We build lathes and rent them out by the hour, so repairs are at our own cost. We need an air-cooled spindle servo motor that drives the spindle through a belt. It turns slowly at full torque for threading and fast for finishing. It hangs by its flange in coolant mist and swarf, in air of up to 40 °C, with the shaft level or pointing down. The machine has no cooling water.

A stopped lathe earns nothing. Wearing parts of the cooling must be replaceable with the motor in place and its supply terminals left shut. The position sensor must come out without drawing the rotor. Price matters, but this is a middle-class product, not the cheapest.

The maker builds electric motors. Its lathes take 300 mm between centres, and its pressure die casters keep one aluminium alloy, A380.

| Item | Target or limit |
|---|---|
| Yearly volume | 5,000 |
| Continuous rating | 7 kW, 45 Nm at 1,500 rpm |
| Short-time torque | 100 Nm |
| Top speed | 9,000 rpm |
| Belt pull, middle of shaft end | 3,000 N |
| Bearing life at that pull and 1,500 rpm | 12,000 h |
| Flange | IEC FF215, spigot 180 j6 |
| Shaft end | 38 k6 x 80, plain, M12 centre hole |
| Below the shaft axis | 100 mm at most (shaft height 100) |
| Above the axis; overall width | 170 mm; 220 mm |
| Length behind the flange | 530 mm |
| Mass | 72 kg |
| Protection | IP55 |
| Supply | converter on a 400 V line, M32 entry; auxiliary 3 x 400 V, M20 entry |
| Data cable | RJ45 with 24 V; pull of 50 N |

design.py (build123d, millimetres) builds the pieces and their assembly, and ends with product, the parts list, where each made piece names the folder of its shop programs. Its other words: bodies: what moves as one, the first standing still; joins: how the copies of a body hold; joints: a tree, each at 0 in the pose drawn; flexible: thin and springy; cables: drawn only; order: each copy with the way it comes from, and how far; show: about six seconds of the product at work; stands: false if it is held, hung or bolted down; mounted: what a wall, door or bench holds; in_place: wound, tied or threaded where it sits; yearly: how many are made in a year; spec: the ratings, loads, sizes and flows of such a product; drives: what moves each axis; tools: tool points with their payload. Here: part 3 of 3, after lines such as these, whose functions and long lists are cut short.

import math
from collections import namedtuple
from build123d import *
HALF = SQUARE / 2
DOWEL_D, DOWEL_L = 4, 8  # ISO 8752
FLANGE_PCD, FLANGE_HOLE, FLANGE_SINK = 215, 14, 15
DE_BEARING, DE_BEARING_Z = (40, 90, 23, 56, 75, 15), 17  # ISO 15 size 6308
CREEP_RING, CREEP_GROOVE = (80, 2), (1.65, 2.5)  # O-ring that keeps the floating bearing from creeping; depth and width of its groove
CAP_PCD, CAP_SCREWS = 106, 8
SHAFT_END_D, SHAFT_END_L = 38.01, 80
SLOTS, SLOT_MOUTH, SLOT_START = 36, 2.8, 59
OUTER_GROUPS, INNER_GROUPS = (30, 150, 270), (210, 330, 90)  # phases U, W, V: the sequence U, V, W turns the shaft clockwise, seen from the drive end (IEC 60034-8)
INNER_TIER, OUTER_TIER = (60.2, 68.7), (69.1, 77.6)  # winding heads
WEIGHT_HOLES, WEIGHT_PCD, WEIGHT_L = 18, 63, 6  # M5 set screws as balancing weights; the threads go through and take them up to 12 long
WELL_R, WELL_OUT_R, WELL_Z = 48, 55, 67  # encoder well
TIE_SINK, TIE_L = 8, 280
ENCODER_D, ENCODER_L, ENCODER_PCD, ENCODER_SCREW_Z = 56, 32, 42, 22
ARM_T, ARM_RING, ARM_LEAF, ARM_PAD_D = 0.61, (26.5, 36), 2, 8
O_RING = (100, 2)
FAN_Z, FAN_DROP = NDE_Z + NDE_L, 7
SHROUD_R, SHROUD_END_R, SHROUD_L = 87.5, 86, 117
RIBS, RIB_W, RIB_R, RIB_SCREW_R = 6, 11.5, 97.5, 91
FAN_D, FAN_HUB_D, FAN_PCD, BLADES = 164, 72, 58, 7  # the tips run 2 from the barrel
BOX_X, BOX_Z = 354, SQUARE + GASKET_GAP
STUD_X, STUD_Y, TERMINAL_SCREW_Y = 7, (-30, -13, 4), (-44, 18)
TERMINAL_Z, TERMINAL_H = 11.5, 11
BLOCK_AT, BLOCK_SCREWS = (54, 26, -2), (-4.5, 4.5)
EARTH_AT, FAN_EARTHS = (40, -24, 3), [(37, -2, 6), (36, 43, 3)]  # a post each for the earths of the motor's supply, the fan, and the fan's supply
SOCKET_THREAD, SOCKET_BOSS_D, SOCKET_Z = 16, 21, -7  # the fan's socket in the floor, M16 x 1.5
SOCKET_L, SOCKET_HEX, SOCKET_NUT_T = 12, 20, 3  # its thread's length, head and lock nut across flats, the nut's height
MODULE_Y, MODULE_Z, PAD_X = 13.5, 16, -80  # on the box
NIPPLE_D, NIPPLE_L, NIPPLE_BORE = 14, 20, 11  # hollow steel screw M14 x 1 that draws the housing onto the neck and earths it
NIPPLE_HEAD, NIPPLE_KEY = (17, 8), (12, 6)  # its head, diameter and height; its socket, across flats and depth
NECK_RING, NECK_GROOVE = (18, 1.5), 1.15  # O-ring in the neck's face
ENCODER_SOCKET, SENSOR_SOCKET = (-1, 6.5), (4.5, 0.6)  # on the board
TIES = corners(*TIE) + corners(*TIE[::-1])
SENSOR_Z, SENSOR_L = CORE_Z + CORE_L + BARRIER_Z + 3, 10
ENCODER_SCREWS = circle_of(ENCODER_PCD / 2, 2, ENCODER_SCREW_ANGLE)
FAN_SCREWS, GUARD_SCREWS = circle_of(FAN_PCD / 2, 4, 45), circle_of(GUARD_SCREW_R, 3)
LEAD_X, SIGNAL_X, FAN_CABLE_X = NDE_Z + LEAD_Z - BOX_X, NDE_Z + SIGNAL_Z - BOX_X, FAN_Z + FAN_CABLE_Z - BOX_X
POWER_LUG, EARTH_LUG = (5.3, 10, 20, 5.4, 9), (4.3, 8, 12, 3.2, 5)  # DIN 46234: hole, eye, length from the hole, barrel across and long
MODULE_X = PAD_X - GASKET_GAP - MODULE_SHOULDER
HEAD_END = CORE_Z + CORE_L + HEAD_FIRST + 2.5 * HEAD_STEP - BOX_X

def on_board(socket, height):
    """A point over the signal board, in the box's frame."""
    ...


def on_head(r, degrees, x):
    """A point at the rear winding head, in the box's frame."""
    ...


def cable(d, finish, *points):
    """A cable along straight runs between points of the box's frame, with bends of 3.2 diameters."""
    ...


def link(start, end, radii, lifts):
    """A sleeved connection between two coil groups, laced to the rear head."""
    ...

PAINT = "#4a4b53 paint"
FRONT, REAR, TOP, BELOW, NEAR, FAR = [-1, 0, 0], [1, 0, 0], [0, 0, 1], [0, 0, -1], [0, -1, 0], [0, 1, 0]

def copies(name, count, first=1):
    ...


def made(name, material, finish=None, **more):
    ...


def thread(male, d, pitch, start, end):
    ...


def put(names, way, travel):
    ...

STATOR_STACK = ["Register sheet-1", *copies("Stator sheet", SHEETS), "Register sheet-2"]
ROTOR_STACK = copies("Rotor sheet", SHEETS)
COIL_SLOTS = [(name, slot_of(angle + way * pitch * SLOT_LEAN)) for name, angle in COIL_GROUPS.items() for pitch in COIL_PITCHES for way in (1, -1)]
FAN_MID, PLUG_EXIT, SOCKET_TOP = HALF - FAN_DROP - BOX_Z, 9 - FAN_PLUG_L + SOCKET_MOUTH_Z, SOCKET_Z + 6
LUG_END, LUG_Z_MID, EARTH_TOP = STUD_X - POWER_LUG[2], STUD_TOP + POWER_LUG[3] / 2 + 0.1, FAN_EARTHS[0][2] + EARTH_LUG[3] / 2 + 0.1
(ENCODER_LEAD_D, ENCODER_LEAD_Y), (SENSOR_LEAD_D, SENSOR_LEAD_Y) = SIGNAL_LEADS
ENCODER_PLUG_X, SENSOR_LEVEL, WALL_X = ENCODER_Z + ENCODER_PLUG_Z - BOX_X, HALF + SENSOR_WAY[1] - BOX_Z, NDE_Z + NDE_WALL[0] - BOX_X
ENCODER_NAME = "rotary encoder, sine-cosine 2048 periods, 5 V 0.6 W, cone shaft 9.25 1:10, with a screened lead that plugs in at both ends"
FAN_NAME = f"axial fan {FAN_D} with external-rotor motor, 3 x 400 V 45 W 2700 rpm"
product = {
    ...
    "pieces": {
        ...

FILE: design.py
        **made("Heat warning", "PET", "#f0c010 plastic"),
        **made("Fan label", "PET", "#e4e6e6 plastic"),
        **made("Badge", "PET", "#5a9aa0 plastic"),
        **made("Lid label", "PET", "#c8cacc plastic"),
        # The maker winds the coils and spreads the filler himself; the wire and the resin are what he buys
        "Outer coil group": {"bought": "enamelled copper wire 4 x 1.0, class F, wound to 3 x 15 turns", "material": "copper", "finish": "copper", "grams": 920},
        "Inner coil group": {"bought": "enamelled copper wire 4 x 1.0, class F, wound to 3 x 15 turns, inner tier", "material": "copper", "finish": "copper", "grams": 880},
        "Filler coat": {"bought": "two-pack epoxy filler resin and paint", "material": "epoxy resin", "finish": PAINT, "grams": 60},
        "Temperature sensor": {"bought": "temperature sensor KTY84-130 with screened plug-in lead, both double-sleeved: reinforced insulation to EN 61800-5-1, tested at 4 kV", "material": "glass", "finish": "white plastic", "grams": 0.2},
        **{f"{end} bearing {which} ring": {"bought": f"deep-groove ball bearing {name}, high-speed grease, 9000 rpm", "material": "bearing steel 100Cr6", "finish": "steel", "grams": grams}
           for end, name, masses in (("DE", "6308-2Z/C3 40 x 90 x 23", (430, 210)), ("NDE", "6208-2Z/C3 40 x 80 x 18", (245, 125))) for which, grams in zip(("outer", "inner"), masses)},
        "Circlip": {"bought": "circlip DIN 471 40 x 1.75", "material": "spring steel", "finish": "blackened steel", "flexible": True, "grams": 6},
        "Stop ring": {"bought": "circlip DIN 471 50 x 2", "material": "spring steel", "finish": "blackened steel", "flexible": True, "grams": 10},
        "Wave washer": {"bought": "wave washer 79 x 70 x 0.8, four waves, free height 5, 270 N at 3", "material": "spring steel", "finish": "blackened steel", "flexible": True, "grams": 7},
        "Encoder body": {"bought": ENCODER_NAME, "material": "aluminium", "finish": "aluminium", "grams": 190,
                         "threads": [thread(False, 3, 0.5, (*p, 0), (*p, 7)) for p in ENCODER_SCREWS]},
        "Encoder shaft": {"bought": ENCODER_NAME, "material": "steel", "finish": "steel", "grams": 30},
        "Fan stator": {"bought": FAN_NAME, "material": "aluminium", "finish": "black paint", "grams": 750,
                       "threads": [thread(False, 4, 0.7, (*p, 0), (*p, -9)) for p in FAN_SCREWS]},
        "Fan rotor": {"bought": FAN_NAME, "material": "steel", "finish": "black paint", "grams": 520},
        "Finger guard": {"bought": f"wire finger guard for a {FAN_D} fan", "material": "steel", "finish": "black paint", "grams": 65},
        "Terminal board": {"bought": "terminal board with three M5 studs, 690 V 50 A", "material": "bakelite", "finish": "#6b3a22 plastic", "grams": 55,
                           "threads": [thread(True, 5, 0.8, (0, y, TERMINAL_H), (0, y, TERMINAL_H + 14)) for y in STUD_Y]},
        "Fan block": {"bought": "terminal block, three poles, 500 V 2.5 mm2", "material": "PA6 V0", "finish": "#d8d4c4 plastic", "grams": 14},
        "Cable lug": {"bought": "ring cable lug DIN 46234 5-6", "material": "copper", "finish": "tin", "grams": 2},
        "Fan earth lug": {"bought": "ring cable lug DIN 46234 4-1, for 0.5 to 1 mm2", "material": "copper", "finish": "tin", "grams": 0.6},
        "Fan earth washer": {"bought": "serrated lock washer DIN 6798 A4", "material": "spring steel", "finish": "zinc steel", "grams": 0.2},
        "Fan socket": {"bought": "panel socket M12, coding S, 3 poles and earth, 630 V 12 A, IP67, M16 x 1.5 with flat, seal and 0.75 mm2 leads", "material": "brass", "finish": "nickel", "grams": 18,
                       "threads": [thread(True, SOCKET_THREAD, 1.5, (0, 0, 0), (0, 0, -SOCKET_L))]},
        "Socket nut": {"bought": "gland lock nut M16 x 1.5", "material": "brass", "finish": "nickel", "grams": 4,
                       "threads": [thread(False, SOCKET_THREAD, 1.5, (0, 0, 0), (0, 0, SOCKET_NUT_T))]},
        "Fan plug": {"bought": "angled plug M12, coding S, 3 poles and earth, 630 V 12 A, IP67, moulded on the fan's lead", "material": "PA6 V0", "finish": "black plastic", "grams": 15},
        "Screen spring": {"bought": "surface-mount earthing spring, tinned, 6 x 2.5, free height 4.2", "material": "phosphor bronze", "finish": "tin", "flexible": True, "grams": 0.05},
        "Dowel": {"bought": f"slotted spring pin ISO 8752 {DOWEL_D} x {DOWEL_L}, free diameter 4.5", "material": "spring steel", "finish": "zinc steel", "flexible": True, "grams": 0.5},
        "Earth lock washer": {"bought": "serrated lock washer DIN 6798 A5", "material": "spring steel", "finish": "zinc steel", "grams": 0.3},
        "Power entry plug": {"bought": "blanking plug M32 x 1.5 with seal", "material": "brass", "finish": PAINT, "grams": 70, "threads": [thread(True, 32, 1.5, (0, 0, 0), (0, 0, -8))]},
        "Fan entry plug": {"bought": "blanking plug M20 x 1.5 with seal", "material": "brass", "finish": PAINT, "grams": 24, "threads": [thread(True, 20, 1.5, (0, 0, 0), (0, 0, -8))]},
        "Lead grommet": {"bought": "rubber grommet 12 x 16 x 3", "material": "rubber NBR", "finish": "black rubber", "grams": 1},
        "Signal grommet": {"bought": "slit rubber grommet 11 x 3 for two leads, 5 and 2", "material": "rubber NBR", "finish": "black rubber", "grams": 0.5},
        "Hollow screw": {"bought": f"hollow screw M{NIPPLE_D} x 1 x {NIPPLE_L}, bore {NIPPLE_BORE}, hex socket {NIPPLE_KEY[0]}, class 5.8", "material": "steel", "finish": "zinc steel", "grams": 15,
                         "threads": [thread(True, NIPPLE_D, 1, (0, 0, 12 - NIPPLE_L), (0, 0, -NIPPLE_L))]},
        "Spring washer": {"bought": "conical spring washer DIN 6796 5, pressed flat", "material": "spring steel", "finish": "zinc steel", "grams": 0.7},
        "Arm spacer": {"bought": "shim ring DIN 988 3 x 6 x 1", "material": "steel", "finish": "steel", "grams": 0.2},
        "Eyebolt": {"bought": "eyebolt DIN 580 M8", "material": "steel", "finish": PAINT, "grams": 55, "threads": [thread(True, 8, 1.25, (0, 0, 0), (0, 0, -13))]},
        "Tie bolt": {"bought": f"tie bolt M6 x {TIE_L}, class 8.8, socket head", "material": "steel", "finish": "zinc steel", "grams": 64,
                     "threads": [thread(True, 6, 1, (0, 0, 30 - TIE_L), (0, 0, -TIE_L))]},
        "Cap screw": {"bought": "ISO10642 M4x16", "finish": "zinc steel"},
        **{name: {"bought": f"ORING {bore}x{cord}", "material": f"rubber {grade}"}
           for name, (bore, cord), grade in (("Cover O-ring", O_RING, "NBR"), ("Neck O-ring", NECK_RING, "NBR"), ("Bearing O-ring", CREEP_RING, "FKM"))},
        **{name: {"bought": size} for name, size in {
            "Drain screw": "ISO4026 M5x8", "Balancing screw": f"ISO4026 M5x{WEIGHT_L}", "Encoder screw": "ISO4762 M5x50",
            "Arm screw": "ISO7045 M3x8", "Cover screw": "ISO4762 M4x12", "Housing screw": "ISO4762 M5x16", "Rim screw": "ISO4762 M4x14", "Fan screw": "ISO7045 M4x10",
            "Guard screw": "ISO7045 M3x6", "Box screw": "ISO4762 M5x12", "Terminal screw": "ISO7045 M4x10", "Terminal nut": "ISO4032 M5",
            "Earth screw": "ISO7045 M5x10", "Fan earth screw": "ISO7045 M4x8", "Block screw": "ISO7045 M3x16"}.items()},
        **{name: {"bought": size, "finish": PAINT} for name, size in {
            "Lid screw": "ISO4762 M4x12", "Module screw": "ISO7045 M3x8", "Bezel screw": "ISO7045 M2.5x8"}.items()},
    },
    "bodies": {
        "frame": ["DE shield-1"],
        "rotor": ["Shaft-1", "Cage-1", *ROTOR_STACK, *copies("Balancing disc", 2), *copies("Balancing screw", 4), "DE bearing inner ring-1", "NDE bearing inner ring-1",
                  "Circlip-1", "Stop ring-1", "Labyrinth ring-1", "Encoder shaft-1", "Encoder screw-1"],
        "impeller": ["Fan rotor-1"],
    },
    # Flange sealant lies in the corners of both registers, under the bearing cap and under the bezel, and the impregnating resin seals the stack
    # The steel screws, but for those of the terminals and the lid, have threadlocker, and the drain screw thread sealant
    # Earth runs from every stator sheet by the weld seams to the register sheets, by their bare faces under the tie bolts and by the spring pins to the shields,
    # and by the box's feet and screws to the earth posts; the module's screws and the hollow screw take it on to the module's housing and the cables' screens.
    # Paint is kept off all these faces, the floor of the module's pocket and the hood's seat
    "joins": [
        # Eight laser seams over the whole stack, welded while it stands on a mandrel in its bore, pressed to length; a sheet more or less makes up the strip's tolerance
        *[[a, b, "weld"] for a, b in zip(STATOR_STACK, STATOR_STACK[1:])],
        ["Filler coat-1", "Stator sheet-1", "glue"],
        *[[name, "Stator sheet-1", "glue"] for name in copies("Slot liner", SLOTS)],  # the winding's impregnating resin, which bonds them to every sheet
        *[[name, f"Slot {piece}-{slot}", "glue"] for name, slot in COIL_SLOTS for piece in ("liner", "wedge")],
        *[[name, group, "glue"] for name, group in zip(copies("Phase barrier", 6), 2 * copies("Inner coil group", 3))],
        ["Temperature sensor-1", "Phase barrier-6", "glue"],
        *[["Cage-1", name, "overmould"] for name in ROTOR_STACK],
        *[[name, "Shaft-1", "press"] for name in (*ROTOR_STACK, *copies("Balancing disc", 2), "DE bearing inner ring-1", "NDE bearing inner ring-1", "Labyrinth ring-1")],
        ["DE bush-1", "DE shield-1", "press"], ["NDE bush-1", "NDE shield-1", "press"],
        ["Dowel-1", "DE shield-1", "press"], ["Dowel-1", "Register sheet-1", "press"], ["Dowel-2", "NDE shield-1", "press"], ["Dowel-2", "Register sheet-2", "press"],
        *[[name, "Signal board-1", "solder"] for name in copies("Screen spring", 2)],
        ["Fan plug-1", "Fan socket-1", "press"],  # its knurled nut is then run up by hand
        ["Signal grommet-1", "Terminal box-1", "press"], ["Dust cap-1", "Socket bezel-1", "press"],
        ["Rating plate-1", "NDE shield-1", "glue"], ["Heat warning-1", "Filler coat-1", "glue"], ["Heat warning-2", "Filler coat-1", "glue"],
        ["Fan label-1", "Fan housing-1", "glue"], ["Badge-1", "Lid-1", "glue"], ["Lid label-1", "Lid-1", "glue"],
    ],
    "joints": [
        {"name": "shaft", "type": "hinge", "on": "frame", "moves": "rotor", "at": [DE_BEARING_Z, 0, HALF], "axis": REAR},
        {"name": "fan", "type": "hinge", "on": "frame", "moves": "impeller", "at": [FAN_Z + SHROUD_L / 2, 0, HALF - FAN_DROP], "axis": REAR},
    ],
    # 45 Nm is a shear of 11 kPa on the rotor's 115 x 188 surface; 90 turns a phase at 0.85 T take 360 V at the 54 Hz that give 1,500 rpm with this cage.
    "drives": [
        {"joint": "shaft", "by": ["Stator sheet-1", "Cage-1"], "rated": 45, "peak": 100, "speed": 9000 * 6, "brake": False},
        {"joint": "fan", "by": ["Fan stator-1", "Fan rotor-1"], "rated": 0.1, "peak": 0.2, "speed": 2700 * 6, "brake": False},
    ],
    "tools": [{"on": "Shaft-1", "at": [-SHAFT_END_L / 2, 0, HALF], "payload_kg": 300}],
    # Rails: U, V, W from the converter, 3 x 360 V, 17.5 A (40 A short time), by the M32 entry to the M5 studs and three 4 mm2 leads to the winding;
    # fan, 3 x 400 V, 0.1 A, by the M20 entry to the fan block, the socket in the box's floor and the fan's plug and lead;
    # 24 V, 0.1 A, by the data cable to the signal board, which makes 5 V, 0.2 A, for itself and the encoder.
    # Each earth has a screw of its own: M5 for the motor's supply, M4 for the fan and M4 for the fan's supply. Fuses and the fan's protective switch are in the cabinet.
    # Encoder and temperature sensor plug into the signal board by screened leads, in a way of their own. There is no brake and no stop button: the converter cuts the torque.
    "cables": [
        cable(4, "#7a4a2a plastic", on_head(OUTER_TIER[1], 87, LEAD_X), (LEAD_X, STUD_Y[2], LUG_Z_MID), (LUG_END, STUD_Y[2], LUG_Z_MID)),
        cable(4, "grey plastic", on_head(OUTER_TIER[1], 93, LEAD_X), (LEAD_X, -STUD_Y[2], LUG_Z_MID), (-34, STUD_Y[0], LUG_Z_MID), (LUG_END, STUD_Y[0], LUG_Z_MID)),
        cable(4, "black rubber", on_head(74, 240, HEAD_END), *[on_head(75, a, HEAD_END + 4.3) for a in (220, 190, 160, 130, 112)], on_head(76, 90, HEAD_END + 4.3),
              (LEAD_X + 4, 0, -2), (LEAD_X + 4, 0, LUG_Z_MID), (-34, STUD_Y[1], LUG_Z_MID), (LUG_END, STUD_Y[1], LUG_Z_MID)),
        *[link(a + 45, a + 135, (75, 75, 73, 69, 65, 65), (0, 1.5, 1.5, 4.5, 3, 0)) for a in OUTER_GROUPS],  # the two groups of each phase in series, over the barrier's edge
        *[link(a + 35, a + 85, 6 * [62], (0, 1.5, 1.5, 1.5, 1.5, 0)) for a in INNER_GROUPS[:2]],  # star point
        # The encoder's and the sensor's lead each lie in a loop, so that the board can be drawn out to unplug them.
        cable(ENCODER_LEAD_D, "#2f7a3a plastic", on_head(ENCODER_D / 2, 90, ENCODER_PLUG_X), on_head(ARM_RING[1] - 3, 90, ENCODER_PLUG_X), (SIGNAL_X, ENCODER_LEAD_Y, HALF + WELL_R - 2 - BOX_Z),
              *[(x, y, MODULE_Z + 1.5) for x, y in ((SIGNAL_X, ENCODER_LEAD_Y), (-8, 48), (-45, 48), (-45, MODULE_Y + 1.5), (MODULE_X - 8, MODULE_Y + 1.5))], on_board(ENCODER_SOCKET, 8)),
        cable(SENSOR_LEAD_D, "white plastic", *[(x, y, SENSOR_LEVEL) for x, y in ((SENSOR_Z + SENSOR_L - BOX_X, 0), (WALL_X - 4, 0), (WALL_X + 8, SENSOR_LEAD_Y), (SIGNAL_X, SENSOR_LEAD_Y))],
              *[(x, y, MODULE_Z - 5) for x, y in ((SIGNAL_X, SENSOR_LEAD_Y), (-10, 48), (-45, 48), (-45, MODULE_Y - 2))],
              (-60, MODULE_Y - 2, MODULE_Z - 2), (MODULE_X - 8, MODULE_Y - 2, MODULE_Z - 2), on_board(SENSOR_SOCKET, 3.8)),
        # The fan's lead has a bow, so that its plug can be drawn; the fan then comes out to the rear on its carrier.
        cable(6, "black rubber", (FAN_CABLE_X, 18, PLUG_EXIT), (FAN_CABLE_X, 45, PLUG_EXIT), (FAN_CABLE_X + 8, 66, FAN_MID), (FAN_CABLE_X + 8, FAN_HUB_D / 2, FAN_MID)),
        *[cable(2, finish, (FAN_CABLE_X + x, y, SOCKET_TOP), (FAN_CABLE_X + x, y, 8.5), (BLOCK_AT[0] + pole, BLOCK_AT[1] - 14, 8.5), (BLOCK_AT[0] + pole, BLOCK_AT[1] - 8, 8.5))
          for finish, x, y, pole in (("#7a4a2a plastic", -2, 2, -10), ("black rubber", 2, -2, 0), ("grey plastic", 2, 2, 10))],
        cable(2, "#9ab82a plastic", (FAN_CABLE_X - 2, -2, SOCKET_TOP), (FAN_CABLE_X - 2, -2, EARTH_TOP), (FAN_EARTHS[0][0] + EARTH_LUG[2], FAN_EARTHS[0][1], EARTH_TOP)),
    ],
    "order": [
        {"group": "stator", "steps": [
            {"put": STATOR_STACK[:1]}, *[put(name, REAR, 2) for name in STATOR_STACK[1:]],
            put(copies("Slot liner", SLOTS), REAR, 200), put(copies("Slot wedge", SLOTS), REAR, 200),  # the inserter pushes the wedges in together with the coils
            *[{"put": [name], "in_place": "wound"} for name in copies("Outer coil group", 3)],  # wound on formers and drawn in through the slot mouths
            put(copies("Phase barrier", 3), FRONT, 45), put(copies("Phase barrier", 3, 4), REAR, 45),
            *[{"put": [name], "in_place": "wound"} for name in copies("Inner coil group", 3)],
            put("Temperature sensor-1", TOP, 15),
            {"put": ["Filler coat-1"], "in_place": "poured"}]},  # it is spread on and sprayed over
        {"group": "core", "steps": [{"put": ROTOR_STACK[:1]}, *[put(name, REAR, 2) for name in ROTOR_STACK[1:]], put("Cage-1", REAR, 230)]},
        {"group": "rotor", "steps": [  # core, discs and bearings go on hot
            {"put": ["Shaft-1"]}, put("Stop ring-1", FRONT, 145), put("Balancing disc-1", REAR, 270), put("@core", REAR, 280), put("Balancing disc-2", REAR, 70),
            put(copies("Balancing screw", 2), FRONT, 10), put(copies("Balancing screw", 2, 3), REAR, 10),  # on the balancing machine, once the core is ground to the air gap
            put(["NDE bearing outer ring-1", "NDE bearing inner ring-1"], REAR, 35)]},
        {"group": "rear shield", "steps": [{"put": ["NDE shield-1"]}, put("NDE bush-1", FRONT, 65), put("Dowel-2", FRONT, 12), put("Wave washer-1", FRONT, 65), put("Bearing O-ring-1", FRONT, 50)]},
        {"group": "encoder", "steps": [{"put": ["Encoder body-1", "Encoder shaft-1"]}, put(copies("Arm spacer", 2), FRONT, 5), put("Torque arm-1", FRONT, 25), put(copies("Arm screw", 2), FRONT, 12)]},
        {"group": "cover", "steps": [{"put": ["Encoder cover-1"]}, put("Cover O-ring-1", FRONT, 10)]},
        {"group": "fan", "steps": [{"put": ["Fan carrier-1"]}, put(["Fan stator-1", "Fan rotor-1"], FRONT, 30), put(copies("Fan screw", 4), REAR, 40)]},
        {"group": "board", "steps": [{"put": ["Signal board-1"]}, put(copies("Screen spring", 2), BELOW, 5)]},
        {"group": "box", "steps": [
            {"put": ["Terminal box-1"]}, put("Lead grommet-1", TOP, 50), put("Fan socket-1", TOP, 60), put("Socket nut-1", BELOW, 10),
            put("Module gasket-1", FRONT, 10), put("Module flange-1", FRONT, 20),
            put(copies("Module screw", 4), FRONT, 25), put("Neck O-ring-1", FRONT, 10), put("Module housing-1", FRONT, 15),
            put("Hollow screw-1", REAR, 35),  # tightened with a hex key, while the box is still empty
            put("Terminal board-1", TOP, 40), put(copies("Terminal screw", 2), TOP, 40), put("Fan block-1", TOP, 50), put(copies("Block screw", 2), TOP, 50)]},
        {"put": ["DE shield-1"]}, put("DE bush-1", FRONT, 55), put("Dowel-1", REAR, 12), put("Drain screw-1", FRONT, 20),
        put(["DE bearing outer ring-1", "DE bearing inner ring-1"], FRONT, 50), put("@rotor", REAR, 160),
        put("Circlip-1", FRONT, 100), put("Bearing cap-1", FRONT, 100), put(copies("Cap screw", CAP_SCREWS), FRONT, 30), put("Labyrinth ring-1", FRONT, 100),
        put("@stator", REAR, 300), put("@rear shield", REAR, 70), put(copies("Tie bolt", len(TIES)), REAR, 300),
        put(copies("Arm spacer", 2, 3), REAR, 20), put("@encoder", REAR, 35), put("Encoder screw-1", REAR, 65), put(copies("Arm screw", 2, 3), REAR, 45),
        put("@cover", REAR, 30), put(copies("Cover screw", 4), REAR, 30),
        put("Fan housing-1", REAR, 35), put(copies("Housing screw", 4), REAR, 40), put("@fan", REAR, 90), put(copies("Rim screw", RIBS), REAR, 25),
        put("Box gasket-1", TOP, 10), put("@box", TOP, 30), put(copies("Box screw", 4), TOP, 55),
        put("Signal grommet-1", TOP, 50),  # the plugs of both signal leads pass the bare hole first, and it is laid round the leads
        {"put": ["Fan plug-1"], "path": [[0, 0, -14], [70, 0, 0]]}, put("Finger guard-1", REAR, 15), put(copies("Guard screw", 3), REAR, 15),
        put([*copies("Cable lug", 3), "Fan earth lug-1"], TOP, 45), put([*copies("Spring washer", 3), "Earth lock washer-1", *copies("Fan earth washer", 2)], TOP, 45),
        put(copies("Terminal nut", 3), TOP, 25), put(["Earth screw-1", *copies("Fan earth screw", 2)], TOP, 50),
        put("@board", FAR, 60), put("Socket bezel-1", FAR, 15), put(copies("Bezel screw", 2), FAR, 20), put("Dust cap-1", FAR, 15),
        put("Lid gasket-1", TOP, 10), put("Lid-1", TOP, 15), put(copies("Lid screw", 4), TOP, 25),
        put("Power entry plug-1", NEAR, 15), put("Power entry plug-2", REAR, 15), put("Fan entry plug-1", FAR, 15), put(copies("Eyebolt", 2), TOP, 20),
        put(["Rating plate-1", "Heat warning-1", "Fan label-1"], NEAR, 20), put(["Heat warning-2", "Badge-1", "Lid label-1"], TOP, 10),
    ],
    "show": [
        {"move": {"shaft": 720, "fan": 1080}, "seconds": 2},
        {"move": {"shaft": 2160, "fan": 2520}, "seconds": 2, "steady": True},
        {"move": {"shaft": 1800, "fan": 3600}, "seconds": 2},
    ],
    "stands": False,
    "mounted": ["DE shield-1"],
    "spec": {
        "grams": 65000, "size": [553, 200, 250], "volts": 400, "watts": 7000, "ip": 55,
        "mates": [["DE shield-1", f"PCD {FLANGE_PCD}"], ["Shaft-1", "M12"]],
        "loads": [{"on": "Shaft-1", "newtons": 3000, "way": BELOW, "at": [-SHAFT_END_L / 2, 0, HALF]}, {"joint": "shaft", "newton_metres": 100}],
    },
}
